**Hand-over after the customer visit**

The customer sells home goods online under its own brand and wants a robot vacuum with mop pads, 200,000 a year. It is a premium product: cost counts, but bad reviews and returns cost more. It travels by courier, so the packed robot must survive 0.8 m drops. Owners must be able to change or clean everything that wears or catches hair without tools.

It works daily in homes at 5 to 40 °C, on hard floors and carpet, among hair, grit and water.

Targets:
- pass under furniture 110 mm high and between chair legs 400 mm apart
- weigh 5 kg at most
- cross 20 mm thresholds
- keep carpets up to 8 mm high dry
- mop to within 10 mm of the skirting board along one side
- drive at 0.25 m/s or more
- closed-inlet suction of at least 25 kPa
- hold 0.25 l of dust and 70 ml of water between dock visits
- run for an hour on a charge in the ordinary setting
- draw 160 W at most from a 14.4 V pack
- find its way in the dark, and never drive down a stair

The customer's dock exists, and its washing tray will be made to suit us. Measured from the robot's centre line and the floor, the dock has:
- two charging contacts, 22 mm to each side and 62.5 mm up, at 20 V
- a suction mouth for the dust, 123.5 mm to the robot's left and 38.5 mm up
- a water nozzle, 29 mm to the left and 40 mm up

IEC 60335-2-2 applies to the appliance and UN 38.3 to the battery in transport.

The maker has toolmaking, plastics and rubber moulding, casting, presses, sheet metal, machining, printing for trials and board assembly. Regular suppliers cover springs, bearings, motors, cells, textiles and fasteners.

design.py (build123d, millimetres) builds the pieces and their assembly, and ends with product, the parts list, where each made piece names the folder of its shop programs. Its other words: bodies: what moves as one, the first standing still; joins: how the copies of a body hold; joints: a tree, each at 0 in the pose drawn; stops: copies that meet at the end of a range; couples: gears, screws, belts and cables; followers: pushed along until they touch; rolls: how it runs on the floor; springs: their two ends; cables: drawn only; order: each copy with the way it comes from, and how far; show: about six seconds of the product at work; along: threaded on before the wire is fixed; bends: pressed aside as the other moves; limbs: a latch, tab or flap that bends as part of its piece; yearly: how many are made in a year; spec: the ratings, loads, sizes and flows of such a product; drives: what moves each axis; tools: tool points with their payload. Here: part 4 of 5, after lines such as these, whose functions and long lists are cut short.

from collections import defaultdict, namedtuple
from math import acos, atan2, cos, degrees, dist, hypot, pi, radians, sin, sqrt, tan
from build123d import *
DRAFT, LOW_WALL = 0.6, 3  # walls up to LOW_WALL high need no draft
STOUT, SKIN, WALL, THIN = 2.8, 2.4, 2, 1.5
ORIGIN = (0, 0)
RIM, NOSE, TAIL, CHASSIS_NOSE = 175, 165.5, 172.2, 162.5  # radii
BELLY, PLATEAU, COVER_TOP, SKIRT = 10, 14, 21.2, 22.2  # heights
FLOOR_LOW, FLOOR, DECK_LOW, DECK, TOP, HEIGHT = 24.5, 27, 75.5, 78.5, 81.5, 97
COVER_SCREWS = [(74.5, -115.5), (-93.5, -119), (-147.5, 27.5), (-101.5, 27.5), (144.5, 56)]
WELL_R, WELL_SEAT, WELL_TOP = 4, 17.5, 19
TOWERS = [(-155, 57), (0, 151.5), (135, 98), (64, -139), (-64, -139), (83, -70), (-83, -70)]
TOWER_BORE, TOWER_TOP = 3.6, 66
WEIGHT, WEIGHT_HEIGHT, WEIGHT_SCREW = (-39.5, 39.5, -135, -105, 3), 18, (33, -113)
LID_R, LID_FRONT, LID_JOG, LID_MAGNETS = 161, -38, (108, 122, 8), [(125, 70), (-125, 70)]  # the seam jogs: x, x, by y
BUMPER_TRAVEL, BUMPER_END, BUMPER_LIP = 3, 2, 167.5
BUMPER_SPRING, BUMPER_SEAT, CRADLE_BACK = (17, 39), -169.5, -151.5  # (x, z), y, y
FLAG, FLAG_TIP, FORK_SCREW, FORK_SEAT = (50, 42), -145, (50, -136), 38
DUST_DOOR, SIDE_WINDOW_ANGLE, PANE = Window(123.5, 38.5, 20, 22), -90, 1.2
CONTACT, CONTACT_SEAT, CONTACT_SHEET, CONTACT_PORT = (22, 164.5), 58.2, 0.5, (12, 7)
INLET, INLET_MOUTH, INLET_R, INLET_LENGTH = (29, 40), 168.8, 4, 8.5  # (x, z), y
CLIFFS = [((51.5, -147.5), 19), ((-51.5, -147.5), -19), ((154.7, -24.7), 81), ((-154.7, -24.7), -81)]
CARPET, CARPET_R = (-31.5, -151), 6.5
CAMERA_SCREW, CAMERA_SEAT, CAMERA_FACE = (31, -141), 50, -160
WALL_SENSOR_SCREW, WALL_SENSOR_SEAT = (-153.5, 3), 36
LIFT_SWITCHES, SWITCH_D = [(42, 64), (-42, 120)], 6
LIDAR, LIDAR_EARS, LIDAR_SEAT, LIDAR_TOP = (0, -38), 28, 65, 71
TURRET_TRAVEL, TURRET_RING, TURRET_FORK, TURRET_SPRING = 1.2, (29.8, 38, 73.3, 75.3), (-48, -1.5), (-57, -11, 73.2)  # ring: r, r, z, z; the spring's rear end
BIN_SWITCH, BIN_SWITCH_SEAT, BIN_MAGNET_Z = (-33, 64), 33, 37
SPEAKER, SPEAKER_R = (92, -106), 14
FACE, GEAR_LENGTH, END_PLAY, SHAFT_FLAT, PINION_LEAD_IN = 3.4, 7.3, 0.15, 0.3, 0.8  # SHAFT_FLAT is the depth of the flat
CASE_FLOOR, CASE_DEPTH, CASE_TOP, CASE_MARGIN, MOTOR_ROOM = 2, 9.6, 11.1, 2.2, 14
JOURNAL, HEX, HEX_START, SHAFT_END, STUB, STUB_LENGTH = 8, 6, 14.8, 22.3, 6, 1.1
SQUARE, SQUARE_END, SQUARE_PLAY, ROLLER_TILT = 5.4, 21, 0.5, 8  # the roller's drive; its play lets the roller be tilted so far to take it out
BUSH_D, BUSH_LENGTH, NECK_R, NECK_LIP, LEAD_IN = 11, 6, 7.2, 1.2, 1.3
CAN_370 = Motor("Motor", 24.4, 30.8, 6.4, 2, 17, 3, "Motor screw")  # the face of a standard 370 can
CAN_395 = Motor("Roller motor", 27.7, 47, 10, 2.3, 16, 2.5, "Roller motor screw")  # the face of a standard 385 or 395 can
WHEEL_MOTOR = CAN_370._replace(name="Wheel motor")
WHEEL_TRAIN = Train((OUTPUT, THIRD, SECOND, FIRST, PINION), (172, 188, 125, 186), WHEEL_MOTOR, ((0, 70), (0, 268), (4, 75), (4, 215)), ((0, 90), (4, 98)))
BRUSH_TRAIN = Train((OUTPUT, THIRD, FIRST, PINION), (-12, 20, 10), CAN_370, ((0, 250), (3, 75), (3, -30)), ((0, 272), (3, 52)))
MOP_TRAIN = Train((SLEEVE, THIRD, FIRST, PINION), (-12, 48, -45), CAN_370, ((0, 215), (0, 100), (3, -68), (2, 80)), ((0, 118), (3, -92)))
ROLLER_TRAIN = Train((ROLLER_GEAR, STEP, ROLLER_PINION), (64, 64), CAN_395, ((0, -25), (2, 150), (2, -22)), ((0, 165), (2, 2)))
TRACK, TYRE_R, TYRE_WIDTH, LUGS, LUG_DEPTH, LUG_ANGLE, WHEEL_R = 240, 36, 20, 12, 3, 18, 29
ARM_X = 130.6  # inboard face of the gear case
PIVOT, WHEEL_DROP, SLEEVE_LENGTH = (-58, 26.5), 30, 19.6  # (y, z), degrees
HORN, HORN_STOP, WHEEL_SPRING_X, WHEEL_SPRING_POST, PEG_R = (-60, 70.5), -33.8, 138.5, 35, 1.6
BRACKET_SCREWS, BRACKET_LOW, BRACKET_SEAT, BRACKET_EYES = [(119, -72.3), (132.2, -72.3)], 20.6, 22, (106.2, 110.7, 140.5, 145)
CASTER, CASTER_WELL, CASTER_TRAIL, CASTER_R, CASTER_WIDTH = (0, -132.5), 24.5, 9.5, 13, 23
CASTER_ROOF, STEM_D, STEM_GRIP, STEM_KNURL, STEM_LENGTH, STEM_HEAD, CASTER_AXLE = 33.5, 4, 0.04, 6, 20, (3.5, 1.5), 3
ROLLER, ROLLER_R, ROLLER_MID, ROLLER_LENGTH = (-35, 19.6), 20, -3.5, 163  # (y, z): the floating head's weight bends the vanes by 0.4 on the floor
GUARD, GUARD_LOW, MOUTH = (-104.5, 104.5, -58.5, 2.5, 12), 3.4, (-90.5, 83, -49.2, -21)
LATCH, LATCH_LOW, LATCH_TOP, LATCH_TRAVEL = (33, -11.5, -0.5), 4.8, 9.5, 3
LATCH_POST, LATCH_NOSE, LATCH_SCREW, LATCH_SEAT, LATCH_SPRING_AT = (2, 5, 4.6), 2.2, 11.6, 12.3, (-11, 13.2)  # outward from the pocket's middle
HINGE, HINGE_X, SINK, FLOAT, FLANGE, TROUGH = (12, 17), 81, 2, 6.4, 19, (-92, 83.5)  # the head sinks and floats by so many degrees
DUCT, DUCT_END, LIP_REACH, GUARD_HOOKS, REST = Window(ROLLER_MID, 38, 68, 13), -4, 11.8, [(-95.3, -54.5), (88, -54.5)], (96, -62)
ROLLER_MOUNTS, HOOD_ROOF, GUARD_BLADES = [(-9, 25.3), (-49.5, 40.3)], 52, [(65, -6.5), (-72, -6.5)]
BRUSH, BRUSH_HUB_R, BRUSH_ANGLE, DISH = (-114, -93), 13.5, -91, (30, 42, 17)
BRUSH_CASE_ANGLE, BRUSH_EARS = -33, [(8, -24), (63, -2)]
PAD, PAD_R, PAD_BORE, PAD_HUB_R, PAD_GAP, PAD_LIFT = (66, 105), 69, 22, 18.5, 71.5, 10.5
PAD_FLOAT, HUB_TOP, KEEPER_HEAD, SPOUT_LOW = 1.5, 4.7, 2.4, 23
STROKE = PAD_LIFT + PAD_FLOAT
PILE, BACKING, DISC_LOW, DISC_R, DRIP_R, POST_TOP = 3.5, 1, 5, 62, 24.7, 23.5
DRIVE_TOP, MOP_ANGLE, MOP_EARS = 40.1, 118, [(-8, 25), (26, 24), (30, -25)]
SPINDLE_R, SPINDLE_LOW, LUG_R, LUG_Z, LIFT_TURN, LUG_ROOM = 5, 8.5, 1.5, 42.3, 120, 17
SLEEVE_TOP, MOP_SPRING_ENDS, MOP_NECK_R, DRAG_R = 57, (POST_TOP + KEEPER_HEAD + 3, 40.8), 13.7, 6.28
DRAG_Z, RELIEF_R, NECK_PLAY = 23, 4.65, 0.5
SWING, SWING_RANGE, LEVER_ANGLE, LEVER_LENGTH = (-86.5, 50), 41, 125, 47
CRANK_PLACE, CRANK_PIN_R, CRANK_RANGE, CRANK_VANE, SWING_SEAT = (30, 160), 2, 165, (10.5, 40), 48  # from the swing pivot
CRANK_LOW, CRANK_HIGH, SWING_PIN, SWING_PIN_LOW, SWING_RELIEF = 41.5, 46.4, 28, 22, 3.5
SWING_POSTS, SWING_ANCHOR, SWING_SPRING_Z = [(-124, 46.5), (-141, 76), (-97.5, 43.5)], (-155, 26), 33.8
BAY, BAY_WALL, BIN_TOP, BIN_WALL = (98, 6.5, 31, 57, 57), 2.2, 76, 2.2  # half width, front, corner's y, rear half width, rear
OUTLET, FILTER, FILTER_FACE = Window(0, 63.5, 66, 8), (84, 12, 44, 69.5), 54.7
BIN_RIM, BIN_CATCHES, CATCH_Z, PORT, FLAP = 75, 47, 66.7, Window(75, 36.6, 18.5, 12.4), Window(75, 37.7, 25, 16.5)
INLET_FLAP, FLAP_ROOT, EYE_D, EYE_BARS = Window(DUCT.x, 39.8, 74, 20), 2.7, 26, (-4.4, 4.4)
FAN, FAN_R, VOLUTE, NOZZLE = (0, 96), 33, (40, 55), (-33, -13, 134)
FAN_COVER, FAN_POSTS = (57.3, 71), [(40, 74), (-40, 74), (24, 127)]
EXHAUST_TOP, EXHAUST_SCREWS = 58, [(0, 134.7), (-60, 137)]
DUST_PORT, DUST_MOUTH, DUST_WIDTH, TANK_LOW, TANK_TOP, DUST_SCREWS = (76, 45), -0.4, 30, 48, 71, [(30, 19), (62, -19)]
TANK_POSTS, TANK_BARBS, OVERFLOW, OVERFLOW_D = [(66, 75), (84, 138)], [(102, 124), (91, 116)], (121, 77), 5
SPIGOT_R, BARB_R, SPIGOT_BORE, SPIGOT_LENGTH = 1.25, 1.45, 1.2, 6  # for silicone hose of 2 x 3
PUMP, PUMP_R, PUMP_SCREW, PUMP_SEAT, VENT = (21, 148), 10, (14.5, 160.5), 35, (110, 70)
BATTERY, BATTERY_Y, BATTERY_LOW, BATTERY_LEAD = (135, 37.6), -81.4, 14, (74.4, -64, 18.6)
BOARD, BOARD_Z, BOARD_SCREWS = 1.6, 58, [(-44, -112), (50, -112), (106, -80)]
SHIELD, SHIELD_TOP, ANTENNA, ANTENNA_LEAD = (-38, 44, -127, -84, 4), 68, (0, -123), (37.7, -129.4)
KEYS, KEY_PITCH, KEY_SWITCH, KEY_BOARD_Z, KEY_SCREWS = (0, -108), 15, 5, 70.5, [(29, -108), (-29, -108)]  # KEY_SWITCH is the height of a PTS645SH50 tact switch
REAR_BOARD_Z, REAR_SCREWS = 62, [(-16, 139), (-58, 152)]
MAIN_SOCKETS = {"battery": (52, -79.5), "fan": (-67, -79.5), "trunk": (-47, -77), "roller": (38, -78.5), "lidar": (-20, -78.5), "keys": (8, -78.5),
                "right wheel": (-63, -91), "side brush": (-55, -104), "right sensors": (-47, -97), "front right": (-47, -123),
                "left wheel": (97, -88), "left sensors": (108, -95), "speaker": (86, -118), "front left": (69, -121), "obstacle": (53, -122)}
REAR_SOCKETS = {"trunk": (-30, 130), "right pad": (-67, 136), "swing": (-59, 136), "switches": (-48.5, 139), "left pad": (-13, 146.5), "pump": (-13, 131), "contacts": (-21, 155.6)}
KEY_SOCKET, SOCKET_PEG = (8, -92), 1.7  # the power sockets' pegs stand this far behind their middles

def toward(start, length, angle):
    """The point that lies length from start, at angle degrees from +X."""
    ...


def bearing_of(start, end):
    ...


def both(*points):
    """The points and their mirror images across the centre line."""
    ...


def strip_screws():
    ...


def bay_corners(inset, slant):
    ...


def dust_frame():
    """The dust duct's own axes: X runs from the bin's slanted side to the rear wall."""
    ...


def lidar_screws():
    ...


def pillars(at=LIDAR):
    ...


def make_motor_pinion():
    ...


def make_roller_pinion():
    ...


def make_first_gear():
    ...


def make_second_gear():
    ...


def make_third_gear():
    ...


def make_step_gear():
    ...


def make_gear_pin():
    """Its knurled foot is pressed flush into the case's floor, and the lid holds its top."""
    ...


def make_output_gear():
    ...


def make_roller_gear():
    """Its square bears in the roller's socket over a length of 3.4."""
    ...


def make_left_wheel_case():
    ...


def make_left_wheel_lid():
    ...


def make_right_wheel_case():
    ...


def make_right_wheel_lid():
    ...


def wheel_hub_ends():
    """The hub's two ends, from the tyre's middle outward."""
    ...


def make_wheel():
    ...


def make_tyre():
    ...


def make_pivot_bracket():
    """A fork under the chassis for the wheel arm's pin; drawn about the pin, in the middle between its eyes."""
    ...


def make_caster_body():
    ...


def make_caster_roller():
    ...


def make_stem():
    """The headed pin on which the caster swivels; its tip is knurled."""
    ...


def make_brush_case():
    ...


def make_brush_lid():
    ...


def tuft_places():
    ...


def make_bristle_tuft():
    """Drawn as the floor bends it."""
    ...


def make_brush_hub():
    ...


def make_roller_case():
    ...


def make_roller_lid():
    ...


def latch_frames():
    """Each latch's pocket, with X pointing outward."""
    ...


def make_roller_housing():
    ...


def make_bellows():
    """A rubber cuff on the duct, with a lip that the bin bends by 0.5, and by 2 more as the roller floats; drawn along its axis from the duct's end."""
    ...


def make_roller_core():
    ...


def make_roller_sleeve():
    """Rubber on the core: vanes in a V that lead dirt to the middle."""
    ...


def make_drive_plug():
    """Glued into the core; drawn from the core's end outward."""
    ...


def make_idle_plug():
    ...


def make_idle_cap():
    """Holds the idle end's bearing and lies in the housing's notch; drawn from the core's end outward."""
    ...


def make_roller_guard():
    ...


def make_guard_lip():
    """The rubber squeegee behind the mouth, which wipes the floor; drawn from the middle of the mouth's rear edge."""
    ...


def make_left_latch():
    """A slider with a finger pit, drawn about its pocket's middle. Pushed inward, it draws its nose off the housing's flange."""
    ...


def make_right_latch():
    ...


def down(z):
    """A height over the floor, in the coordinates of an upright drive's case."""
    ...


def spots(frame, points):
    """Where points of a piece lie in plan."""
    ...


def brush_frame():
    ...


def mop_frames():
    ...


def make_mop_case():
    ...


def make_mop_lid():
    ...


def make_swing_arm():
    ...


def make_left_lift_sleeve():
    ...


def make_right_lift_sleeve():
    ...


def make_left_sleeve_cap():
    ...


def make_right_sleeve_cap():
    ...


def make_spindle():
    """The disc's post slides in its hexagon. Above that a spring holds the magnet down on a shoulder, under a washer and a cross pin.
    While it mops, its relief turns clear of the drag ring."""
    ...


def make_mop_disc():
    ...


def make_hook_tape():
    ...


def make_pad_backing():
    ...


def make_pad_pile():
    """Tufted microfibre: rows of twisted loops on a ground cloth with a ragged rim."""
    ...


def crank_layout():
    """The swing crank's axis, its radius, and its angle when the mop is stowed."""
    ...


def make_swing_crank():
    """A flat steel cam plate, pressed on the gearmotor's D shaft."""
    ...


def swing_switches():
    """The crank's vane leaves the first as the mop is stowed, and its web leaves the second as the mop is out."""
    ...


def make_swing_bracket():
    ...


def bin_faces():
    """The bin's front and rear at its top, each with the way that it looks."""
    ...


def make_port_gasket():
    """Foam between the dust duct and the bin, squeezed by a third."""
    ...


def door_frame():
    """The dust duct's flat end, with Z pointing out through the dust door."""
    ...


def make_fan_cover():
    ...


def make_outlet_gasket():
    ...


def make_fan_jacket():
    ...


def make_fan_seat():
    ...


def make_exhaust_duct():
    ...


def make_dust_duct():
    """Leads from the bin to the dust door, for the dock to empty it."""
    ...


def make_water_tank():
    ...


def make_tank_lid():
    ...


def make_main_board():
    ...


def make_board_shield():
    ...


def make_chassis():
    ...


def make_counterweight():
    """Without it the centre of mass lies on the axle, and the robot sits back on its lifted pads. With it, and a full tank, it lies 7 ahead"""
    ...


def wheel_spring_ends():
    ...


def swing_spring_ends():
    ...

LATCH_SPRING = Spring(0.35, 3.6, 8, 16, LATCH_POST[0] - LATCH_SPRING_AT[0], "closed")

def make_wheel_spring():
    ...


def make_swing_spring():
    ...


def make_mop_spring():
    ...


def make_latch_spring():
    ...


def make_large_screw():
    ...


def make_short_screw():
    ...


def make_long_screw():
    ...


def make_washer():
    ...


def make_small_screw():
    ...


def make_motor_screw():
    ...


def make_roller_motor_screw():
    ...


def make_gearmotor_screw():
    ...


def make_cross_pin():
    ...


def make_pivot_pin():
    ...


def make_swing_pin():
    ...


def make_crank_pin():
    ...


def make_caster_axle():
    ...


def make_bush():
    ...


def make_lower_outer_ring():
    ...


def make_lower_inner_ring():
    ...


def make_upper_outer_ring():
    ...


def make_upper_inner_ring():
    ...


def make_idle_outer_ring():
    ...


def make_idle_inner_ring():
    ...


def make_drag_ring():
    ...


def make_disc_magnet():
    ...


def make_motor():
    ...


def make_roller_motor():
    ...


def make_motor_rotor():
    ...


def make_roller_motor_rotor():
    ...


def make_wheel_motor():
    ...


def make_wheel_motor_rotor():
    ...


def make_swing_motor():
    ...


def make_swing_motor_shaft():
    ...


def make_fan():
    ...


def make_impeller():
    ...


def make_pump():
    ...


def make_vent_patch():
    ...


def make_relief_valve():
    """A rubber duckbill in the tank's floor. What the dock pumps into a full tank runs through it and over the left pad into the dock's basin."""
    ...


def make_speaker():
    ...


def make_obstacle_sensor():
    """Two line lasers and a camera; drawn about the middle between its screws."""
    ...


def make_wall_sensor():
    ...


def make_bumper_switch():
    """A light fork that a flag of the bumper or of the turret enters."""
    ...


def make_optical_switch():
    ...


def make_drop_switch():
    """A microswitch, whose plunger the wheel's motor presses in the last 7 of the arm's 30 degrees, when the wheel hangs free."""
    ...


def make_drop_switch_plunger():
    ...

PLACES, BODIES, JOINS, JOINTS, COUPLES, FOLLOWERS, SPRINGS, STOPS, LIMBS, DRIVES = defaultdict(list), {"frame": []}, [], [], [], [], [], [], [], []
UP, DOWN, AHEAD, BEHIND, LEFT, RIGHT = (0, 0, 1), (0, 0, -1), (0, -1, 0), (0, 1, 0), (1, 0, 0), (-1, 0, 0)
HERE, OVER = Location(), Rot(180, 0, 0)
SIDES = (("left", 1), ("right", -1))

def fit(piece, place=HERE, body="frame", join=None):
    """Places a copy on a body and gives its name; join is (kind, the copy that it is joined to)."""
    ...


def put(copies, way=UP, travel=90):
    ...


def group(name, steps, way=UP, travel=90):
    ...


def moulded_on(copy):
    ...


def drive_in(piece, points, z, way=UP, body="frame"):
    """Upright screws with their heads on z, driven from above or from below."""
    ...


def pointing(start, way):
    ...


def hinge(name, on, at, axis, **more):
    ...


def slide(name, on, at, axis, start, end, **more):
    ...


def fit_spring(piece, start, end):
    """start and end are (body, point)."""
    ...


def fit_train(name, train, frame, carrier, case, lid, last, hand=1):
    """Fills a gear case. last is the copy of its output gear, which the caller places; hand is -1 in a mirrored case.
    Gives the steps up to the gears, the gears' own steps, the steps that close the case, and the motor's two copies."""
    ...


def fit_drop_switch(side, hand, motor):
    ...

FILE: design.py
def fit_wheel(side, hand):
    arm, wheel = f"{side} wheel arm", f"{side} wheel"
    frame = Plane((hand * ARM_X, 0, TYRE_R), x_dir=BEHIND, z_dir=LEFT).location
    at = lambda z, over=False: frame * Pos(0, 0, hand * z) * (OVER if over != (hand < 0) else HERE)
    out, back, middle = (hand, 0, 0), (-hand, 0, 0), sum(BRACKET_EYES) / 4
    case, lid = (fit(f"{side.title()} wheel {part}", frame, arm) for part in ("case", "lid"))
    hinge(arm, "frame", (hand * middle, *PIVOT), RIGHT, range=[0, WHEEL_DROP], lifted=True)
    hinge(wheel, arm, (hand * TRACK / 2, 0, TYRE_R), LEFT)
    gear = fit("Output gear", at(CASE_DEPTH - END_PLAY, True), wheel)
    first, gears, closing, motor = fit_train(wheel, WHEEL_TRAIN, frame, arm, case, lid, gear, hand)
    bush = fit("Bush", at(CASE_FLOOR - BUSH_LENGTH), arm, ("press", case))
    hub = fit("Wheel", at(TRACK / 2 - ARM_X), wheel)
    tyre = fit("Tyre", at(TRACK / 2 - ARM_X), wheel, ("overmould", hub))
    screw = fit("Small screw", at(TRACK / 2 - ARM_X + wheel_hub_ends()[0] - 1.8, True), wheel)  # the hexagon takes the torque; the screw is tight in the thread that it forms
    bracket = fit("Pivot bracket", Pos(hand * middle, *PIVOT))
    pin = fit("Pivot pin", pointing((hand * (BRACKET_EYES[3] - 40), *PIVOT), out), arm, ("press", case))
    start, end = wheel_spring_ends()
    spring = fit_spring("Wheel spring", (arm, (hand * WHEEL_SPRING_X, *start)), ("frame", (hand * WHEEL_SPRING_X, *end)))
    STOPS.extend({"joint": arm, "at": end, "between": [case, "Chassis-1"]} for end in (0, WHEEL_DROP))
    DRIVES.append({"joint": wheel, "by": motor, "rated": 0.3, "peak": 0.6, "speed": 480})
    steps = first + [put(bush, out)] + gears + closing + group(f"{side} tyre", [put(hub, back), moulded_on(tyre)], back) + [put(screw, back), put(bracket, DOWN), put(pin, out)]
    mount = drive_in("Large screw", [(hand * x, y) for x, y in BRACKET_SCREWS], BRACKET_SEAT, DOWN)
    slant = Vector(0, 0.15, -1).normalized()  # the horn passes behind the front edge of the floor's opening
    return group(f"{side} wheel module", steps, slant) + [mount, put(spring)] + fit_drop_switch(side, hand, motor[0])


def fit_roller():
    carrier, (y, z), half = "roller float", ROLLER, ROLLER_LENGTH / 2
    frame = Plane((TROUGH[1], y, z), x_dir=BEHIND, z_dir=LEFT).location
    at = lambda x, over=False: frame * Pos(0, 0, x - TROUGH[1]) * (OVER if over else HERE)
    housing, case, lid = fit("Roller housing", HERE, carrier), fit("Roller case", frame, carrier), fit("Roller lid", frame, carrier)
    hinge(carrier, "frame", (0, *HINGE), RIGHT, range=[-SINK, FLOAT], holds_by="load", lifted=True)  # the floor carries it on vanes and lip
    hinge("roller", carrier, (ROLLER_MID, y, z), LEFT)
    STOPS.extend({"joint": carrier, "at": at, "between": [housing, other]} for at, other in ((-SINK, "Bottom cover-1"), (FLOAT, "Chassis-1")))
    gear = fit("Roller gear", at(TROUGH[1] + CASE_DEPTH - END_PLAY, True), "roller")
    first, gears, closing, motor = fit_train("roller", ROLLER_TRAIN, frame, carrier, case, lid, gear)
    bush = fit("Bush", at(TROUGH[1] + CASE_FLOOR - BUSH_LENGTH), carrier, ("press", case))
    DRIVES.append({"joint": "roller", "by": motor, "rated": 0.08, "peak": 0.2, "speed": 7800})
    core = fit("Roller core", at(ROLLER_MID), "roller")
    sleeve = fit("Roller sleeve", at(ROLLER_MID), "roller", ("overmould", core))
    drive, idle = fit("Drive plug", at(ROLLER_MID + half), "roller", ("glue", core)), fit("Idle plug", at(ROLLER_MID - half, True), "roller", ("glue", core))
    cap = fit("Idle cap", at(ROLLER_MID - half, True), carrier)
    rings = [fit(f"Idle {ring} ring", at(ROLLER_MID - half - 2.2, True), body, ("press", seat)) for ring, body, seat in (("outer", carrier, cap), ("inner", "roller", idle))]
    roller = [put(core), moulded_on(sleeve), put(drive, LEFT), put(idle, RIGHT), put(rings, RIGHT), put(cap, RIGHT)]
    mounts = [fit("Small screw", pointing((TROUGH[1] + CASE_FLOOR, *p), LEFT), carrier) for p in ROLLER_MOUNTS]
    bellows = fit("Bellows", Plane((DUCT.x, DUCT_END, DUCT.z), x_dir=RIGHT, z_dir=BEHIND).location, carrier, ("press", housing))
    steps = [put(housing)] + group("roller drive", first + [put(bush, LEFT)] + gears + closing, LEFT) + [put(mounts, LEFT)]
    tilt = {"at": [ROLLER_MID + half - 3.7, y, z], "axis": BEHIND, "angle": -ROLLER_TILT}
    tilted_in = [{"group": "roller", "steps": roller}, {"put": ["@roller"], "turn": tilt, "path": [[-7.8, 0, -1.1], [0, 0, -60]]}]
    guard, pinched = fit_guard(carrier, housing)
    module = guard + [{"group": "roller unit", "steps": steps + tilted_in}, {**put("@roller unit"), "aside": pinched}]
    return group("roller module", module, DOWN) + [put(bellows, BEHIND, 30)]


def fit_guard(carrier, housing):
    """Gives the steps that fit lip and latches, and how far the latches are pinched to let the housing on or off."""
    guard = fit("Roller guard", HERE, carrier, ("snap", housing))
    steps, pinched = [put(guard), put(fit("Guard lip", Pos((MOUTH[0] + MOUTH[1]) / 2, MOUTH[3], GUARD_LOW), carrier, ("snap", guard)), DOWN)], {}
    for (side, hand), frame in zip(SIDES, latch_frames()):
        name, spot = f"{side} latch", lambda x, z: tuple((frame * Pos(x, 0, z)).position)
        latch = fit(f"{side.title()} latch", frame, name)
        washer, screw = fit("Washer", Pos(spot(LATCH_SCREW, LATCH_SEAT)), name), fit("Small screw", Pos(spot(LATCH_SCREW, LATCH_SEAT + 0.5)), name)
        spring = fit_spring("Latch spring", (carrier, spot(*LATCH_SPRING_AT)), (name, spot(LATCH_POST[0], LATCH_SPRING_AT[1])))
        slide(name, carrier, spot(0, LATCH_TOP), (-hand, 0, 0), 0, LATCH_TRAVEL)
        STOPS.extend({"joint": name, "at": at, "between": [latch, guard]} for at in (0, LATCH_TRAVEL))
        steps += [put(latch, DOWN), put(washer), put(screw), put(spring)]
        pinched.update({copy: [-hand * LATCH_TRAVEL, 0, 0] for copy in (latch, washer, screw)})
    return steps, pinched


def fit_side_brush():
    frame, name = brush_frame(), "side brush"
    case, lid = fit("Brush case", frame), fit("Brush lid", frame)
    hinge(name, "frame", (*BRUSH, FLOOR), DOWN)
    gear = fit("Output gear", frame * Pos(0, 0, CASE_FLOOR + END_PLAY), name)
    first, gears, closing, motor = fit_train(name, BRUSH_TRAIN, frame, "frame", case, lid, gear)
    bush = fit("Bush", frame * Pos(0, 0, CASE_DEPTH), join=("press", lid))
    DRIVES.append({"joint": name, "by": motor, "rated": 0.04, "peak": 0.12, "speed": 1500})
    place = Location(BRUSH, BRUSH_ANGLE)
    tip = CASE_FLOOR + END_PLAY + SHAFT_END
    washer, screw = fit("Washer", frame * Pos(0, 0, tip), name), fit("Small screw", frame * Pos(0, 0, tip + 0.5), name)
    hub = fit("Brush hub", place, name, ("snap", washer))
    tufts = [fit("Bristle tuft", place * tuft, name, ("overmould", hub)) for tuft in tuft_places()]
    steps = first + gears + group("brush lid", [put(lid), put(bush)], DOWN) + closing[1:] + [put(washer, DOWN), put(screw, DOWN)]
    brush = group("brush", [put(tufts), moulded_on(hub)], DOWN)
    return group("brush drive", steps) + [drive_in("Large screw", spots(frame, BRUSH_EARS), down(CASE_DEPTH - WALL))], brush


def fit_mop(side, hand, frame):
    """The lift has no motor of its own. Run backward, the sleeve turns round the spindle, which the floor holds back for the first 1.5 of the stroke,
    and from 1.4 on the drag ring, with 30 N mm; its lugs climb the slots with 8 N mm, since they carry the disc's weight and not the spring.
    Run forward, it screws down again. The ring rubs only during these strokes."""
    pad_joint, lift, floating, carrier = f"{side} pad", f"{side} lift", f"{side} pad float", "frame" if hand > 0 else "mop swing"
    centre = (hand * PAD[0], PAD[1])
    at = lambda z=0: Location((*centre, z), bearing_of(centre, spots(frame, [(1, 0)])[0]))
    case, lid = fit("Mop case", frame, carrier), fit("Mop lid" if hand > 0 else "Swing arm", frame, carrier)
    hinge(pad_joint, carrier, (*centre, FLOOR), DOWN)
    sleeve = fit(f"{side.title()} lift sleeve", at(), pad_joint)
    first, gears, closing, motor = fit_train(pad_joint, MOP_TRAIN, frame, carrier, case, lid, sleeve)
    cap, spindle = fit(f"{side.title()} sleeve cap", at(), pad_joint, ("weld", sleeve)), fit("Spindle", at(), lift)
    washer, pin = fit("Washer", at(MOP_SPRING_ENDS[1]), lift), fit("Cross pin", at(LUG_Z) * pointing((0, -SPINDLE_R, 0), BEHIND), lift)
    magnet = fit("Disc magnet", at(POST_TOP + KEEPER_HEAD), floating)
    spring = fit_spring("Mop spring", (lift, (*centre, MOP_SPRING_ENDS[1])), (floating, (*centre, MOP_SPRING_ENDS[0])))
    upper = [fit("Upper outer ring", at(SLEEVE_TOP + 2), carrier, ("press", case)), fit("Upper inner ring", at(SLEEVE_TOP + 2), pad_joint, ("press", cap))]
    lower = [fit("Lower outer ring", at(FLOOR_LOW), carrier, ("press", lid)), fit("Lower inner ring", at(FLOOR_LOW), pad_joint, ("press", sleeve))]
    ring = fit("Drag ring", at(DRAG_Z), carrier, ("press", lid))
    JOINTS.append({"name": lift, "type": "screw", "on": pad_joint, "moves": lift, "at": [*centre, LUG_Z], "axis": UP, "pitch": hand * STROKE * 360 / LIFT_TURN,
                   "range": sorted([0, hand * LIFT_TURN]), "holds_by": [ring, spindle]})
    DRIVES.append({"joint": pad_joint, "by": motor, "rated": 0.18, "peak": 0.45, "speed": 1560})
    filled = group(f"{side} spindle", [put(spindle), put(magnet), put(spring), put(washer), put(pin, tuple(Plane(at()).y_dir))])
    inner = group(f"{side} sleeve", [put(sleeve)] + filled + [put(cap)], DOWN)
    gears = [s for step in gears for s in (inner if step["put"] == [sleeve] else [step])]
    steps = first + [put(upper, DOWN)] + gears + group(f"{side} mop lid", [put(lid), put(ring), put(lower)], DOWN) + closing[1:]
    disc_copy = fit("Mop disc", at(), floating)
    keeper = fit("Short screw", at(POST_TOP), floating, ("magnet", magnet))
    tape = fit("Hook tape", at(PILE + BACKING), floating, ("glue", disc_copy))
    backing = fit("Pad backing", at(PILE), floating, ("glue", tape))
    pile = fit("Pad pile", Location(centre, hand * 52), floating, ("sew", backing))
    rise = SPINDLE_LOW - HUB_TOP
    slide(floating, lift, (*centre, POST_TOP), UP, -PAD_FLOAT, rise, holds_by="load", lifted=True)  # the floor holds it up against its spring
    STOPS.extend({"joint": floating, "at": end, "between": [copy, spindle]} for end, copy in ((-PAD_FLOAT, magnet), (rise, disc_copy)))
    mop = [put(disc_copy), put(keeper), put(tape, DOWN)] + group(f"{side} cloth", [put(backing), put(pile, DOWN)], DOWN)
    return group(f"{side} mop drive", steps), group(f"{side} mop", mop, DOWN)


def fit_swing():
    at, throw, angle = crank_layout()
    hinge("mop swing", "frame", (*SWING, FLOOR), UP, range=[0, SWING_RANGE])
    hinge("swing crank", "frame", (*at, SWING_SEAT), UP, range=[0, CRANK_RANGE])
    STOPS.append({"joint": "mop swing", "at": SWING_RANGE, "between": ["Swing arm-1", "Chassis-1"]})
    start, end = swing_spring_ends()
    spring = fit_spring("Swing spring", ("mop swing", (*start, SWING_SPRING_Z)), ("frame", (*end, SWING_SPRING_Z)))
    bracket, face = fit("Swing bracket"), Pos(*at, SWING_SEAT + WALL)
    motor = [fit("Swing motor", face * OVER), fit("Swing motor shaft", face * Rot(0, 0, angle) * OVER, "swing crank")]
    crank = fit("Swing crank", Location(at, angle), "swing crank", ("press", motor[1]))
    pin = fit("Crank pin", Pos(*toward(at, throw, angle), CRANK_HIGH - 8.5), "swing crank", ("press", crank))
    FOLLOWERS.append({"joint": "mop swing", "between": ["Swing arm-1", pin], "toward": 1})
    DRIVES.append({"joint": "swing crank", "by": motor, "rated": 0.15, "peak": 0.4, "speed": 240})
    switches = [fit("Optical switch", Pos(*s, SWING_SEAT + WALL), join=("glue", bracket)) for s in swing_switches()]
    steps = [put(bracket), put(motor), drive_in("Gearmotor screw", [toward(at, 4.5, a) for a in (90, 270)], SWING_SEAT, DOWN), put(switches)]
    steps += group("crank", [put(crank), put(pin, DOWN)], DOWN)
    return [put(spring)] + group("swing drive", steps) + [drive_in("Large screw", SWING_POSTS, SWING_SEAT + WALL)]


def fit_caster():
    axle = (CASTER[1] + CASTER_TRAIL, CASTER_R)
    hinge("caster", "frame", (*CASTER, CASTER_ROOF), UP)
    hinge("caster roller", "caster", (0, *axle), LEFT)
    body = fit("Caster body", Pos(*CASTER), "caster")
    roller = fit("Caster roller", pointing((0, *axle), LEFT), "caster roller")
    pin = fit("Caster axle", pointing((-15, *axle), LEFT), "caster", ("snap", body))
    stem = fit("Stem", Pos(*CASTER, CASTER_ROOF + 13.6), "caster", ("press", body))
    return group("caster", [put(body)] + group("caster roller", [put(roller), put(pin, LEFT)], DOWN), DOWN) + [put(stem)]


def fit_air_and_water():
    fan = [fit("Fan", Pos(*FAN)), fit("Impeller", Pos(*FAN), "impeller")]
    hinge("impeller", "frame", (*FAN, VOLUTE[0]), UP)
    DRIVES.append({"joint": "impeller", "by": fan, "rated": 0.008, "peak": 0.012, "speed": 540000})
    cover = fit("Fan cover")
    gasket = fit("Outlet gasket", Plane((0, BAY[4] + 1.2, sum(FAN_COVER) / 2), x_dir=LEFT, z_dir=AHEAD).location, join=("glue", cover))
    tank = fit("Water tank")
    steps = [put(fit("Fan seat", Pos(*FAN, VOLUTE[0] - 2), join=("glue", "Chassis-1"))), put(fan), put(fit("Fan jacket", Pos(*FAN)))]
    duct = fit("Dust duct")
    seal = fit("Port gasket", dust_frame() * Plane((DUST_MOUTH, 0, FLAP.z), x_dir=AHEAD, z_dir=RIGHT).location, join=("glue", duct))
    door = fit("Door gasket", door_frame() * Rot(-DRAFT, 0, 0), join=("glue", duct))
    steps += [put(fit("Exhaust duct"))] + group("dust duct", [put(duct), put(seal, tuple(-Plane(dust_frame()).x_dir)), put(door, tuple(Plane(door_frame()).z_dir))])
    steps += [put(fit("Bin switch", Pos(*BIN_SWITCH, BIN_SWITCH_SEAT))), drive_in("Small screw", [BIN_SWITCH], BIN_SWITCH_SEAT + 1.2)]
    steps += [drive_in("Large screw", EXHAUST_SCREWS + spots(dust_frame(), DUST_SCREWS), FLOOR_LOW, DOWN)]
    steps += group("fan cover", [put(cover), put(gasket, AHEAD)]) + [drive_in("Large screw", FAN_POSTS, FAN_COVER[0] + WALL)]
    lid = fit("Tank lid", join=("weld", tank))
    valve = fit("Relief valve", Pos(*OVERFLOW, TANK_LOW), join=("snap", tank))
    steps += group("tank", [put(tank), put(valve, DOWN), put(lid), put(fit("Vent patch", Pos(*VENT, TANK_TOP + WALL), join=("weld", lid)))]) + [drive_in("Large screw", TANK_POSTS, TANK_LOW + WALL)]
    steps += [put(fit("Inlet valve", Plane((INLET[0], INLET_MOUTH, INLET[1]), x_dir=LEFT, z_dir=BEHIND).location, join=("glue", "Chassis-1")))]
    return steps + [put(fit("Pump", Pos(*PUMP, FLOOR))), drive_in("Large screw", [PUMP_SCREW], PUMP_SEAT + WALL)]


def fit_bin():
    tub = fit("Dust bin")
    pleats = fit("Filter", Plane((0, FILTER_FACE, sum(FILTER[2:]) / 2), x_dir=LEFT, z_dir=AHEAD).location)
    flap = fit("Bin flap", flap_place(), join=("glue", tub))  # along its top edge only; the fan sucks it shut, the dock sucks it open
    inlet_place = on_bin_wall(INLET_FLAP.x, INLET_FLAP.z, -1, BIN_WALL)
    inlet = fit("Inlet flap", inlet_place, join=("glue", tub))  # along its top edge only
    for name, copy, w, place in (("bin flap", flap, FLAP, flap_place()), ("inlet flap", inlet, INLET_FLAP, inlet_place)):
        root = w.height / 2 - FLAP_ROOT
        LIMBS.append({"name": name, "of": copy, "box": [[-w.width, -w.height, -1], [w.width, root, 2]], "at": list((place * Pos(0, root, 0.5)).position), "axis": list(-Plane(place).x_dir), "range": [0, 70]})
    magnet = fit("Lid magnet", on_bin_wall(BIN_SWITCH[0], BIN_MAGNET_Z, 1, 1), join=("glue", tub))
    lid = fit("Bin lid", join=("snap", tub))
    seal = fit("Lid gasket", Pos(0, BAY[2] / 2, BIN_TOP - 1.5), join=("glue", lid))
    return group("bin", [put(tub), put(inlet), put(magnet, BEHIND), put(pleats), put(flap, tuple(Plane(flap_place()).z_dir))] + group("bin lid", [put(lid), put(seal, DOWN)]))


def on_bin_wall(x, z, way, inset):
    """A place inset into the bin's front (way -1) or rear wall (1), with Z to the rear and Y up the wall."""
    y = bin_faces()[way > 0][0] - way * inset
    return Pos(x, y, BIN_TOP + inset) * Rot(0, 0, 180) * Rot(90 + way * DRAFT, 0, 0) * Pos(0, z - BIN_TOP - inset)


def flap_place():
    """In the recess of the bin's slanted side, over its emptying port."""
    a, b = bay_corners(1.5, 0.9)[1:]
    on_rim = (FLAP.x, a[1] + (b[1] - a[1]) * (FLAP.x - a[0]) / (b[0] - a[0]), BIN_TOP + 1)
    return Location(on_rim, bearing_of(a, b)) * Rot(90 + DRAFT, 0, 0) * Pos(0, FLAP.z - BIN_TOP - 1)


def fit_electrics():
    top = BOARD_Z + BOARD
    steps = [put(fit("Speaker", Pos(*SPEAKER, FLOOR), join=("glue", "Chassis-1")))]
    steps += [put(fit("Counterweight", Pos(0, 0, CASTER_ROOF + WALL))), drive_in("Long screw", both(WEIGHT_SCREW), CASTER_ROOF + WALL + WEIGHT_HEIGHT)]
    steps += [put([fit("Bumper switch", Pos(*at, FORK_SEAT)) for at in both(FORK_SCREW)]), drive_in("Small screw", both(FORK_SCREW), FORK_SEAT + 1.2)]
    steps += [put(fit("Obstacle sensor", Pos(0, CAMERA_SCREW[1], CAMERA_SEAT))), drive_in("Large screw", both(CAMERA_SCREW), CAMERA_SEAT + WALL)]
    steps += [put(fit("Wall sensor", Pos(*WALL_SENSOR_SCREW, WALL_SENSOR_SEAT))), drive_in("Small screw", [WALL_SENSOR_SCREW], WALL_SENSOR_SEAT + WALL)]
    steps += [put(fit("Main board", Pos(0, 0, BOARD_Z))), put(fit("Board shield")), drive_in("Large screw", BOARD_SCREWS[:2], top + 1.2), drive_in("Large screw", BOARD_SCREWS[2:], top)]
    steps += [put(fit("Antenna", Pos(*ANTENNA, SHIELD_TOP), join=("glue", "Board shield-1")))]
    steps += [put(fit("Key board", Pos(0, 0, KEY_BOARD_Z))), drive_in("Small screw", KEY_SCREWS, KEY_BOARD_Z + BOARD), put(fit("Keys", Pos(*KEYS)))]
    steps += [put([fit("Charging contact", Pos(*at, CONTACT_SEAT) * Rot(0, 180, 0)) for at in both(CONTACT)]), drive_in("Small screw", both(CONTACT), CONTACT_SEAT + CONTACT_SHEET)]
    steps += [put(fit("Rear board", Pos(0, 0, REAR_BOARD_Z))), drive_in("Small screw", REAR_SCREWS, REAR_BOARD_Z + BOARD)]
    lidar = [fit("Lidar", Pos(*LIDAR)), fit("Lidar head", Pos(*LIDAR), "lidar")]
    hinge("lidar", "frame", (*LIDAR, LIDAR_TOP), UP)
    DRIVES.append({"joint": "lidar", "by": lidar, "rated": 0.004, "peak": 0.012, "speed": 1980})
    steps += [put(fit("Bumper switch", Pos(*TURRET_FORK, LIDAR_SEAT - 2))), drive_in("Small screw", [TURRET_FORK], LIDAR_SEAT - 0.8)]
    return steps + [put(lidar), drive_in("Large screw", lidar_screws(), LIDAR_SEAT)]


def fit_turret():
    name, (x, y, z) = "turret", TURRET_SPRING
    cap, ring = fit("Lidar cap", Pos(*LIDAR), name), fit("Turret ring", HERE, name)
    slide(name, "frame", (*LIDAR, TOP), BEHIND, 0, TURRET_TRAVEL)
    STOPS.extend({"joint": name, "at": at, "between": [cap, "Upper shell-1"]} for at in (0, TURRET_TRAVEL))
    spring = fit_spring("Latch spring", ("frame", (x, y, z)), (name, (x, y - LATCH_SPRING.fitted, z)))
    return [put(cap)] + group("turret ring", [put(ring), put(spring)], DOWN) + [drive_in("Small screw", pillars(), TURRET_RING[2], DOWN, name)]


def fit_shell():
    """Nothing in the shell has a lead or a hose: all are plugged on the open chassis."""
    shell = fit("Upper shell")
    steps = [put(shell)] + fit_turret() + [put([fit(name, join=("glue", shell)) for name in ("Rear window", "Dust door")], BEHIND)]
    # the dust door is glued along its top edge only, and the dock sucks it open
    root, y = DUST_DOOR.z + DUST_DOOR.height / 2 - 2.5, sqrt((RIM - 1) ** 2 - DUST_DOOR.x ** 2)
    LIMBS.append({"name": "dust door", "of": "Dust door-1", "box": [[0, 0, 0], [RIM, RIM, root]], "at": [DUST_DOOR.x, y, root], "axis": list(Vector(y, -DUST_DOOR.x).normalized()), "range": [0, 60]})
    magnets = [fit("Lid magnet", Pos(*at, DECK - 1.05), join=("glue", shell)) for at in LID_MAGNETS]
    lid = fit("Lid", join=("rests", shell))
    mates = [fit("Lid magnet", Pos(*at, DECK + 0.05), join=("glue", lid)) for at in LID_MAGNETS]
    JOINS.extend([a, b, "magnet"] for a, b in zip(magnets, mates))
    closing = [drive_in("Large screw", TOWERS, TOWER_TOP - WALL, DOWN), put(fit("Front cover", join=("glue", shell)))]
    return group("shell", steps + [put(magnets)]) + closing, group("lid", [put(lid), put(mates, DOWN)])


def fit_bumper():
    name = "bumper"
    bumper = fit("Bumper", body=name)
    slide(name, "frame", (0, -RIM, TOP / 2), BEHIND, 0, BUMPER_TRAVEL)
    turned = Rot(0, 0, SIDE_WINDOW_ANGLE)
    panes = [put(fit("Front window", HERE, name, ("glue", bumper)), AHEAD), put(fit("Side window", turned, name, ("glue", bumper)), RIGHT)]
    springs = [fit_spring("Bumper spring", ("frame", (x, CRADLE_BACK, z)), (name, (x, BUMPER_SEAT, z))) for x, z in both(BUMPER_SPRING)]
    strip = fit("Bumper strip", body=name)
    STOPS.extend({"joint": name, "at": at, "between": [strip, "Chassis-1"]} for at in (0, BUMPER_TRAVEL))
    return [put(springs, AHEAD, 40)] + group(name, [put(bumper)] + panes, AHEAD, 200) + [put(strip, DOWN), drive_in("Small screw", strip_screws(), SKIRT + 1, DOWN, name)]


def fit_robot():
    chassis = fit("Chassis")
    sensors = [fit("Cliff sensor", Location(at, angle), join=("press", chassis)) for at, angle in CLIFFS] + [fit("Carpet sensor", Pos(*CARPET), join=("press", chassis))]
    order = [put(chassis), put(sensors, DOWN), put([fit("Optical switch", Pos(*at, FLOOR), join=("glue", chassis)) for at in LIFT_SWITCHES])] + fit_caster()
    left, right = mop_frames()
    (left_drive, left_mop), (right_drive, right_mop) = fit_mop("left", 1, left), fit_mop("right", -1, right)
    order += left_drive + [drive_in("Large screw", spots(left, MOP_EARS), down(CASE_DEPTH - WALL))]
    order += [put(fit("Swing pin", Pos(*SWING, SWING_PIN_LOW), join=("press", chassis)))] + right_drive + fit_swing() + fit_air_and_water()
    brush_drive, brush = fit_side_brush()
    roller = fit_roller()
    order += brush_drive + [step for side in SIDES for step in fit_wheel(*side)] + roller + fit_electrics()
    shell, lid = fit_shell()
    order += shell + fit_bumper()
    order += [put(fit("Battery", Pos(0, BATTERY_Y, BATTERY_LOW)), DOWN), put(fit("Bottom cover"), DOWN), drive_in("Large screw", COVER_SCREWS, WELL_SEAT, DOWN)]
    return order + brush + fit_bin() + lid + left_mop + right_mop


ORDER = fit_robot()


# ---------------------------------------------------------------- cables and hoses
COAX, WIRE, POWER_WIRE, SLEEVED, HOSE, BEND = 1.1, 1.4, 1.8, 3.4, 3, 3.3  # WIRE is also a ribbon's thickness; BEND is a bend's radius in diameters
PLUS, MINUS, RIBBON, CLEAR = "red rubber", "black rubber", "#d8d8d8 rubber", "clear silicone hose"
TAGS = [((0, side * 9, -CAN_370.length - 0.9), way) for way in (LEFT, RIGHT) for side in (1, -1)]

# where a lead leaves a piece, and which way, in the piece's own coordinates
TERMINALS = {
    "Motor": TAGS,
    "Roller motor": [((0, way * 9, -CAN_395.length - 1.4), (0.9, way * 0.44, 0)) for way in (1, -1)],
    "Wheel motor": [((*toward(ORIGIN, 9.8, a), -WHEEL_MOTOR.length - 1), DOWN) for a in (-55, -45, -35, 35, 45, 55)],
    "Swing motor": [((x, -5.7, -22), AHEAD) for x in (1.8, -1.8)],
    "Fan": [((-17, 0, 34), RIGHT)],
    "Lidar": [((-14 + k * WIRE, -27.6, LIDAR_TOP - 3), AHEAD) for k in (-1, 0, 1)],
    "Battery": [((BATTERY_LEAD[0], 4, BATTERY_LEAD[2] - BATTERY_LOW + k * POWER_WIRE), BEHIND) for k in (2, 1, 0, -1, -2)],
    "Antenna": [((13, 0, 0.3), UP)],
    "Charging contact": [((5, 1.2, -CONTACT_SHEET), DOWN)],
    "Cliff sensor": [((0, 0, FLOOR), UP)],
    "Carpet sensor": [((0, 0, FLOOR), UP)],
    "Bin switch": [((0, -3.1, 7), UP)],
    "Optical switch": [((0, 0, 3), UP)],
    "Drop switch": [((0, -7, 6), UP)],
    "Bumper switch": [((3.8, 0, 1.2), UP)],
    "Wall sensor": [((0, -18, 14), UP)],
    "Obstacle sensor": [((22, -9, 14), UP)],
    "Speaker": [((10.5, y, 5), UP) for y in (1.5, -1.5)],
    "Key board": [((KEY_SOCKET[0] + k * WIRE, KEY_SOCKET[1], BOARD + 1.5), BEHIND) for k in (-1, 0, 1)],
    "Rear board": [((*REAR_SOCKETS["trunk"], BOARD + 2.4), AHEAD)],
    "Pump": [((*toward(ORIGIN, 6, a), 26 + SPIGOT_LENGTH), UP) for a in (0, 90, 180)] + [((-PUMP_R + 0.1, y, 12), RIGHT) for y in (-1.5, 1.5)],
    "Inlet valve": [((INLET_R - 1 + SPIGOT_LENGTH, 0, -6.3), LEFT)],
    "Water tank": [((*at, TANK_LOW - SPIGOT_LENGTH), DOWN) for at in TANK_BARBS],
    "Mop lid": [((0, -DRIP_R, CASE_DEPTH - SPIGOT_LENGTH), DOWN)],
    "Swing arm": [((0, -DRIP_R, CASE_DEPTH - SPIGOT_LENGTH), DOWN)],
}


def end(copy, length, terminal=0):
    """A terminal of a copy, and the corner that lies length before it."""
    piece, number = copy.rsplit("-", 1)
    at, way = TERMINALS[piece][terminal]
    return [(PLACES[piece][int(number) - 1] * Pos(Vector(at) + Vector(way) * k)).position for k in (0, length)]


def plug(name, length, pin=0):
    """A lead's start in a socket, and its first corner; the main board's three large sockets face the rear."""
    (x, y), z = (MAIN_SOCKETS[name], BOARD_Z) if name in MAIN_SOCKETS else (REAR_SOCKETS[name], REAR_BOARD_Z)
    height, way = (3.4, BEHIND) if name in ("battery", "fan", "trunk") else (0, UP)
    return [Vector(x + pin * (POWER_WIRE if height else WIRE), y, z + BOARD + height) + Vector(way) * k for k in (0, length)]


def pack_lead(d, finish, pin):
    """From the main board, down past the battery's hood, to the pack's socket."""
    x, y = BATTERY_LEAD[0], BATTERY_LEAD[1] - pin * POWER_WIRE
    start = plug("battery", y - MAIN_SOCKETS["battery"][1], pin)
    return cable(d, finish, start, [(x, y, start[0].Z)], end("Battery-1", y - BATTERY_Y - 4, 2 - pin))


def cable(d, finish, start, corners, last, moves_with=None):
    """Runs straight between rounded corners. To a moving body it hangs in a free bow from its last corner."""
    points = start + [Vector(c) for c in corners] + ([] if moves_with else last[::-1])
    ways = [(b - a).normalized() for a, b in zip(points, points[1:])]
    through = [("frame", points[0], ways[0])]
    for corner, before, after in zip(points[1:], ways, ways[1:]):
        reach = BEND * d * tan(radians(before.get_angle(after)) / 2)
        through += [("frame", corner - before * reach, before), ("frame", corner + after * reach, after)]
    through += [("frame", points[-1], ways[-1])] + ([(moves_with, last[0], (last[0] - last[1]).normalized())] if moves_with else [])
    return {"d": d, "finish": finish, "through": [[body, *([round(v, 2) for v in vector] for vector in vectors)] for body, *vectors in through]}


# Rails
#   pack: 14.4 V, 13 A on two wires and two contacts a pole, 15 A fuse on the main board
#   dock: 20 V by the contacts, the rear board and the trunk to a 2 A fuse and a BQ24650, which charges with 1.5 A to 16.8 V without the controller
#   VM: 14.4 V, 11 A, through a MOSFET that the controller turns on and the power key turns off; up to 3.5 A of it go down the trunk, behind a 4 A fuse
#   3.3 V, 2 A: a step-down converter that the power key or the dock wakes and the controller holds on; the rear board has one of its own, for 0.1 A
#   5 V, 2 A: a step-down converter that the controller switches
# Drivers and inputs, each with the cable that starts in the socket of its name; each bridge is a DRV8870, whose shunt sets its limit and shows a jam
#   main board: left wheel, right wheel (0.85 A; a ribbon for each Hall encoder), side brush (0.7 A), roller (2.75 A), fan (VM, 6.3 A, its own driver),
#     lidar and obstacle (5 V, serial), speaker (PAM8302), keys, and the cliff, bumper, turret, carpet, wall and drop sensors (3.3 V)
#   rear board: left pad, right pad (1.5 A), swing (0.33 A), pump (AO3400, 0.15 A), switches (3.3 V: both pads' lifts, both ends of the swing, and the bin)
CABLES = [
    # pack, trunk and fan
    *[pack_lead(POWER_WIRE, PLUS, pin) for pin in (2, 1)],
    *[pack_lead(POWER_WIRE, MINUS, pin) for pin in (0, -1)],
    pack_lead(WIRE, RIBBON, -2),
    cable(SLEEVED, MINUS, plug("trunk", 19), [(-103, 9, 63), (-103, 33, 66)], end("Rear board-1", 49)),
    cable(SLEEVED, MINUS, plug("fan", 38), [(-103, 10, 58), (-103, 33, 56), (-66, 59, 55)], end("Fan-1", 12)),
    # motors of the main board
    cable(WIRE, PLUS, plug("left wheel", 13, 1), [(103, -46, 73), (97, -46, 73)], end("Wheel motor-1", 1), "left wheel arm"),
    cable(WIRE, RIBBON, plug("left wheel", 10), [(102, -54, 70), (103, -48, 73), (97, -48, 73)], end("Wheel motor-1", 1, 1), "left wheel arm"),
    cable(WIRE, MINUS, plug("left wheel", 12, -1), [(101, -72, 71), (104, -52, 75), (99, -50, 73), (97, -50, 73)], end("Wheel motor-1", 1, 2), "left wheel arm"),
    cable(WIRE, PLUS, plug("right wheel", 9, 1), [(-61, -81, 71), (-61, -61, 71)], end("Wheel motor-2", 1, 5), "right wheel arm"),
    cable(WIRE, RIBBON, plug("right wheel", 9), [(-63, -82, 71), (-63, -62, 71)], end("Wheel motor-2", 1, 4), "right wheel arm"),
    cable(WIRE, MINUS, plug("right wheel", 11, -1), [(-65, -84, 71), (-65, -63, 71)], end("Wheel motor-2", 1, 3), "right wheel arm"),
    cable(WIRE, PLUS, plug("roller", 13, -0.7), [(45, -66, 73), (45, -62, 73)], end("Roller motor-1", 1), "roller float"),
    cable(WIRE, MINUS, plug("roller", 8, 0.7), [(39, -69, 72), (37, -32, 72)], end("Roller motor-1", 1, 1), "roller float"),
    cable(WIRE, PLUS, plug("side brush", 13, -0.7), [], end("Motor-3", 6, 1)),
    cable(WIRE, MINUS, plug("side brush", 13, 0.7), [], end("Motor-3", 8)),
    # sensors, antenna, keys and speaker
    cable(COAX, MINUS, [Vector(*ANTENNA_LEAD, z) for z in (BOARD_Z + BOARD + 1.2, 73.5)], [], end("Antenna-1", 5.2)),
    cable(WIRE, PLUS, plug("lidar", 8, -1), [], end("Lidar-1", 2)),
    cable(WIRE, RIBBON, plug("lidar", 8), [], end("Lidar-1", 2, 1)),
    cable(WIRE, MINUS, plug("lidar", 8, 1), [], end("Lidar-1", 2, 2)),
    cable(WIRE, PLUS, plug("keys", 9, -1), [], end("Key board-1", 7, 2)),  # pin 1 to pin 1: the key board's socket is turned round, so the lead makes half a turn
    cable(WIRE, RIBBON, plug("keys", 6), [], end("Key board-1", 5, 1)),
    cable(WIRE, MINUS, plug("keys", 11, 1), [], end("Key board-1", 10)),
    cable(WIRE, RIBBON, plug("obstacle", 10), [], end("Obstacle sensor-1", 6)),
    cable(WIRE, PLUS, plug("speaker", 10, -0.7), [(102, -118, 69)], end("Speaker-1", 2, 1)),
    cable(WIRE, MINUS, plug("speaker", 10, 0.7), [(95, -125, 70)], end("Speaker-1", 3)),
    cable(WIRE, RIBBON, plug("front left", 9, -0.7), [(68, -130, 68)], end("Bumper switch-1", 4)),
    cable(WIRE, RIBBON, plug("front left", 9, 0.7), [(70, -129, 68), (70, -147, 49)], end("Cliff sensor-1", 7)),
    cable(WIRE, RIBBON, plug("front right", 9), [], end("Bumper switch-2", 29)),
    cable(WIRE, RIBBON, plug("front right", 9, -1), [(-49, -134, 68), (-53, -149, 45)], end("Cliff sensor-2", 7)),
    cable(WIRE, RIBBON, plug("front right", 9, 1), [(-42, -130, 68)], end("Carpet sensor-1", 7)),
    cable(WIRE, RIBBON, plug("left sensors", 10, -0.5), [], end("Drop switch-1", 11)),
    cable(WIRE, RIBBON, plug("left sensors", 9, 0.5), [(119, -89, 68), (154, -53, 54)], end("Cliff sensor-3", 7)),
    cable(WIRE, RIBBON, plug("right sensors", 10, -1.5), [], end("Drop switch-2", 9)),
    cable(WIRE, RIBBON, plug("right sensors", 12, -0.5), [(-147, -66, 56)], end("Cliff sensor-4", 7)),
    cable(WIRE, RIBBON, plug("right sensors", 15, 0.5), [(-149, -58, 74)], end("Wall sensor-1", 4)),
    cable(WIRE, RIBBON, plug("right sensors", 14, 1.5), [(-68, -30, 74), (-68, TURRET_FORK[1], 70)], end("Bumper switch-3", 6)),
    # rear board
    cable(WIRE, PLUS, plug("right pad", 10, -0.7), [(-84, 118, 73), (-88, 118, 73)], end("Motor-2", 1, 2), "mop swing"),
    cable(WIRE, MINUS, plug("right pad", 10, 0.7), [(-71, 110, 73), (-76, 110, 73)], end("Motor-2", 1, 3), "mop swing"),
    cable(WIRE, PLUS, plug("left pad", 10, -0.7), [(38, 147, 74)], end("Motor-1", 2)),
    cable(WIRE, MINUS, plug("left pad", 10, 0.7), [(14, 133, 74)], end("Motor-1", 2, 1)),
    cable(WIRE, PLUS, plug("swing", 11, -0.7), [(-86, 96, 74)], end("Swing motor-1", 3, 1)),
    cable(WIRE, MINUS, plug("swing", 11, 0.7), [(-84, 96, 74)], end("Swing motor-1", 4)),
    cable(WIRE, PLUS, plug("pump", 10, -0.7), [(-11, 139, 74)], end("Pump-1", 5, 3)),
    cable(WIRE, MINUS, plug("pump", 10, 0.7), [(-6, 137, 74)], end("Pump-1", 4, 4)),
    cable(WIRE, PLUS, plug("contacts", 10, -0.7), [], end("Charging contact-2", 15)),
    cable(WIRE, MINUS, plug("contacts", 10, 0.7), [(17, 156, 73)], end("Charging contact-1", 6)),
    cable(WIRE, RIBBON, plug("switches", 11, 2), [(32, 74, 74)], end("Optical switch-1", 7)),
    cable(WIRE, RIBBON, plug("switches", 10, 1), [], end("Optical switch-2", 44)),
    cable(WIRE, RIBBON, plug("switches", 10), [(-50, 66, 74), (-50, 62, 46)], end("Bin switch-1", 6)),
    cable(WIRE, RIBBON, plug("switches", 11, -1), [(-88, 88, 74)], end("Optical switch-3", 4)),
    cable(WIRE, RIBBON, plug("switches", 9, -2), [], end("Optical switch-4", 17)),
    # water: from the dock to the tank, on to the pump, and to each pad
    cable(HOSE, CLEAR, end("Inlet valve-1", 5), [(77, 142, 39), (81, 129, 31)], end("Water tank-1", 12)),
    cable(HOSE, CLEAR, end("Pump-1", 12, 1), [(53, 155, 68), (80, 128, 31)], end("Water tank-1", 12, 1)),
    cable(HOSE, CLEAR, end("Pump-1", 12), [(35, 133, 68)], end("Mop lid-1", 7)),
    cable(HOSE, CLEAR, end("Pump-1", 12, 2), [(-54, 132, 72), (-54, 123, 72)], end("Swing arm-1", 1), "mop swing"),
]


def copies(name, piece):
    return [place * piece for place in PLACES[name]]


if __name__ == "__main__":
    assembly = Compound(children=[
        PLACES["Chassis"][0] * make_chassis(),  # Chassis-1
        *copies("Optical switch", make_optical_switch()),  # Optical switch
        PLACES["Caster body"][0] * make_caster_body(),  # Caster body-1
        PLACES["Caster roller"][0] * make_caster_roller(),  # Caster roller-1
        PLACES["Caster axle"][0] * make_caster_axle(),  # Caster axle-1
        PLACES["Stem"][0] * make_stem(),  # Stem-1
        PLACES["Swing pin"][0] * make_swing_pin(),  # Swing pin-1
        PLACES["Crank pin"][0] * make_crank_pin(),  # Crank pin-1
        *copies("Mop case", make_mop_case()),  # Mop case
        PLACES["Mop lid"][0] * make_mop_lid(),  # Mop lid-1
        PLACES["Left lift sleeve"][0] * make_left_lift_sleeve(),  # Left lift sleeve-1
        *copies("Motor", make_motor()),  # Motor
        *copies("Motor screw", make_motor_screw()),  # Motor screw
        *copies("Gear pin", make_gear_pin()),  # Gear pin
        *copies("Third gear", make_third_gear()),  # Third gear
        *copies("First gear", make_first_gear()),  # First gear
        *copies("Motor pinion", make_motor_pinion()),  # Motor pinion
        PLACES["Roller pinion"][0] * make_roller_pinion(),  # Roller pinion-1
        *copies("Roller motor screw", make_roller_motor_screw()),  # Roller motor screw
        *copies("Cross pin", make_cross_pin()),  # Cross pin
        *copies("Motor rotor", make_motor_rotor()),  # Motor rotor
        *copies("Small screw", make_small_screw()),  # Small screw
        PLACES["Left sleeve cap"][0] * make_left_sleeve_cap(),  # Left sleeve cap-1
        *copies("Spindle", make_spindle()),  # Spindle
        *copies("Washer", make_washer()),  # Washer
        *copies("Disc magnet", make_disc_magnet()),  # Disc magnet
        *copies("Mop spring", make_mop_spring()),  # Mop spring
        *copies("Upper outer ring", make_upper_outer_ring()),  # Upper outer ring
        *copies("Upper inner ring", make_upper_inner_ring()),  # Upper inner ring
        *copies("Lower outer ring", make_lower_outer_ring()),  # Lower outer ring
        *copies("Lower inner ring", make_lower_inner_ring()),  # Lower inner ring
        *copies("Drag ring", make_drag_ring()),  # Drag ring
        *copies("Mop disc", make_mop_disc()),  # Mop disc
        *copies("Short screw", make_short_screw()),  # Short screw
        *copies("Hook tape", make_hook_tape()),  # Hook tape
        *copies("Pad backing", make_pad_backing()),  # Pad backing
        *copies("Pad pile", make_pad_pile()),  # Pad pile
        PLACES["Swing arm"][0] * make_swing_arm(),  # Swing arm-1
        PLACES["Right lift sleeve"][0] * make_right_lift_sleeve(),  # Right lift sleeve-1
        PLACES["Right sleeve cap"][0] * make_right_sleeve_cap(),  # Right sleeve cap-1
        *copies("Large screw", make_large_screw()),  # Large screw
        PLACES["Swing spring"][0] * make_swing_spring(),  # Swing spring-1
        PLACES["Swing bracket"][0] * make_swing_bracket(),  # Swing bracket-1
        PLACES["Swing motor"][0] * make_swing_motor(),  # Swing motor-1
        PLACES["Swing motor shaft"][0] * make_swing_motor_shaft(),  # Swing motor shaft-1
        PLACES["Swing crank"][0] * make_swing_crank(),  # Swing crank-1
        *copies("Gearmotor screw", make_gearmotor_screw()),  # Gearmotor screw
        PLACES["Fan"][0] * make_fan(),  # Fan-1
        PLACES["Impeller"][0] * make_impeller(),  # Impeller-1
        PLACES["Fan cover"][0] * make_fan_cover(),  # Fan cover-1
        PLACES["Outlet gasket"][0] * make_outlet_gasket(),  # Outlet gasket-1
        PLACES["Water tank"][0] * make_water_tank(),  # Water tank-1
        PLACES["Fan seat"][0] * make_fan_seat(),  # Fan seat-1
        PLACES["Fan jacket"][0] * make_fan_jacket(),  # Fan jacket-1
        PLACES["Dust duct"][0] * make_dust_duct(),  # Dust duct-1
        PLACES["Port gasket"][0] * make_port_gasket(),  # Port gasket-1
        PLACES["Exhaust duct"][0] * make_exhaust_duct(),  # Exhaust duct-1
        PLACES["Tank lid"][0] * make_tank_lid(),  # Tank lid-1
        PLACES["Vent patch"][0] * make_vent_patch(),  # Vent patch-1
        PLACES["Relief valve"][0] * make_relief_valve(),  # Relief valve-1
        PLACES["Pump"][0] * make_pump(),  # Pump-1
        PLACES["Brush case"][0] * make_brush_case(),  # Brush case-1
        PLACES["Brush lid"][0] * make_brush_lid(),  # Brush lid-1
        *copies("Output gear", make_output_gear()),  # Output gear
        *copies("Bush", make_bush()),  # Bush
        PLACES["Brush hub"][0] * make_brush_hub(),  # Brush hub-1
        *copies("Bristle tuft", make_bristle_tuft()),  # Bristle tuft
        PLACES["Roller housing"][0] * make_roller_housing(),  # Roller housing-1
        PLACES["Roller case"][0] * make_roller_case(),  # Roller case-1
        PLACES["Roller lid"][0] * make_roller_lid(),  # Roller lid-1
        PLACES["Roller gear"][0] * make_roller_gear(),  # Roller gear-1
        PLACES["Roller motor"][0] * make_roller_motor(),  # Roller motor-1
        PLACES["Step gear"][0] * make_step_gear(),  # Step gear-1
        PLACES["Roller motor rotor"][0] * make_roller_motor_rotor(),  # Roller motor rotor-1
        PLACES["Roller core"][0] * make_roller_core(),  # Roller core-1
        PLACES["Roller sleeve"][0] * make_roller_sleeve(),  # Roller sleeve-1
        PLACES["Drive plug"][0] * make_drive_plug(),  # Drive plug-1
        PLACES["Idle plug"][0] * make_idle_plug(),  # Idle plug-1
        PLACES["Idle cap"][0] * make_idle_cap(),  # Idle cap-1
        PLACES["Idle outer ring"][0] * make_idle_outer_ring(),  # Idle outer ring-1
        PLACES["Idle inner ring"][0] * make_idle_inner_ring(),  # Idle inner ring-1
        PLACES["Bellows"][0] * make_bellows(),  # Bellows-1
        PLACES["Roller guard"][0] * make_roller_guard(),  # Roller guard-1
        PLACES["Guard lip"][0] * make_guard_lip(),  # Guard lip-1
        PLACES["Left latch"][0] * make_left_latch(),  # Left latch-1
        *copies("Latch spring", make_latch_spring()),  # Latch spring
        PLACES["Right latch"][0] * make_right_latch(),  # Right latch-1
        PLACES["Left wheel case"][0] * make_left_wheel_case(),  # Left wheel case-1
        PLACES["Left wheel lid"][0] * make_left_wheel_lid(),  # Left wheel lid-1
        *copies("Wheel motor", make_wheel_motor()),  # Wheel motor
        *copies("Second gear", make_second_gear()),  # Second gear
        *copies("Wheel motor rotor", make_wheel_motor_rotor()),  # Wheel motor rotor
        *copies("Wheel", make_wheel()),  # Wheel
        *copies("Tyre", make_tyre()),  # Tyre
        *copies("Pivot bracket", make_pivot_bracket()),  # Pivot bracket
        *copies("Pivot pin", make_pivot_pin()),  # Pivot pin
        *copies("Wheel spring", make_wheel_spring()),  # Wheel spring
        *copies("Drop switch", make_drop_switch()),  # Drop switch
        *copies("Drop switch plunger", make_drop_switch_plunger()),  # Drop switch plunger
        PLACES["Right wheel case"][0] * make_right_wheel_case(),  # Right wheel case-1
        PLACES["Right wheel lid"][0] * make_right_wheel_lid(),  # Right wheel lid-1
        PLACES["Speaker"][0] * make_speaker(),  # Speaker-1
        PLACES["Counterweight"][0] * make_counterweight(),  # Counterweight-1
        *copies("Long screw", make_long_screw()),  # Long screw
        *copies("Bumper switch", make_bumper_switch()),  # Bumper switch
        PLACES["Obstacle sensor"][0] * make_obstacle_sensor(),  # Obstacle sensor-1
        PLACES["Wall sensor"][0] * make_wall_sensor(),  # Wall sensor-1
        PLACES["Main board"][0] * make_main_board(),  # Main board-1
        PLACES["Board shield"][0] * make_board_shield(),  # Board shield-1
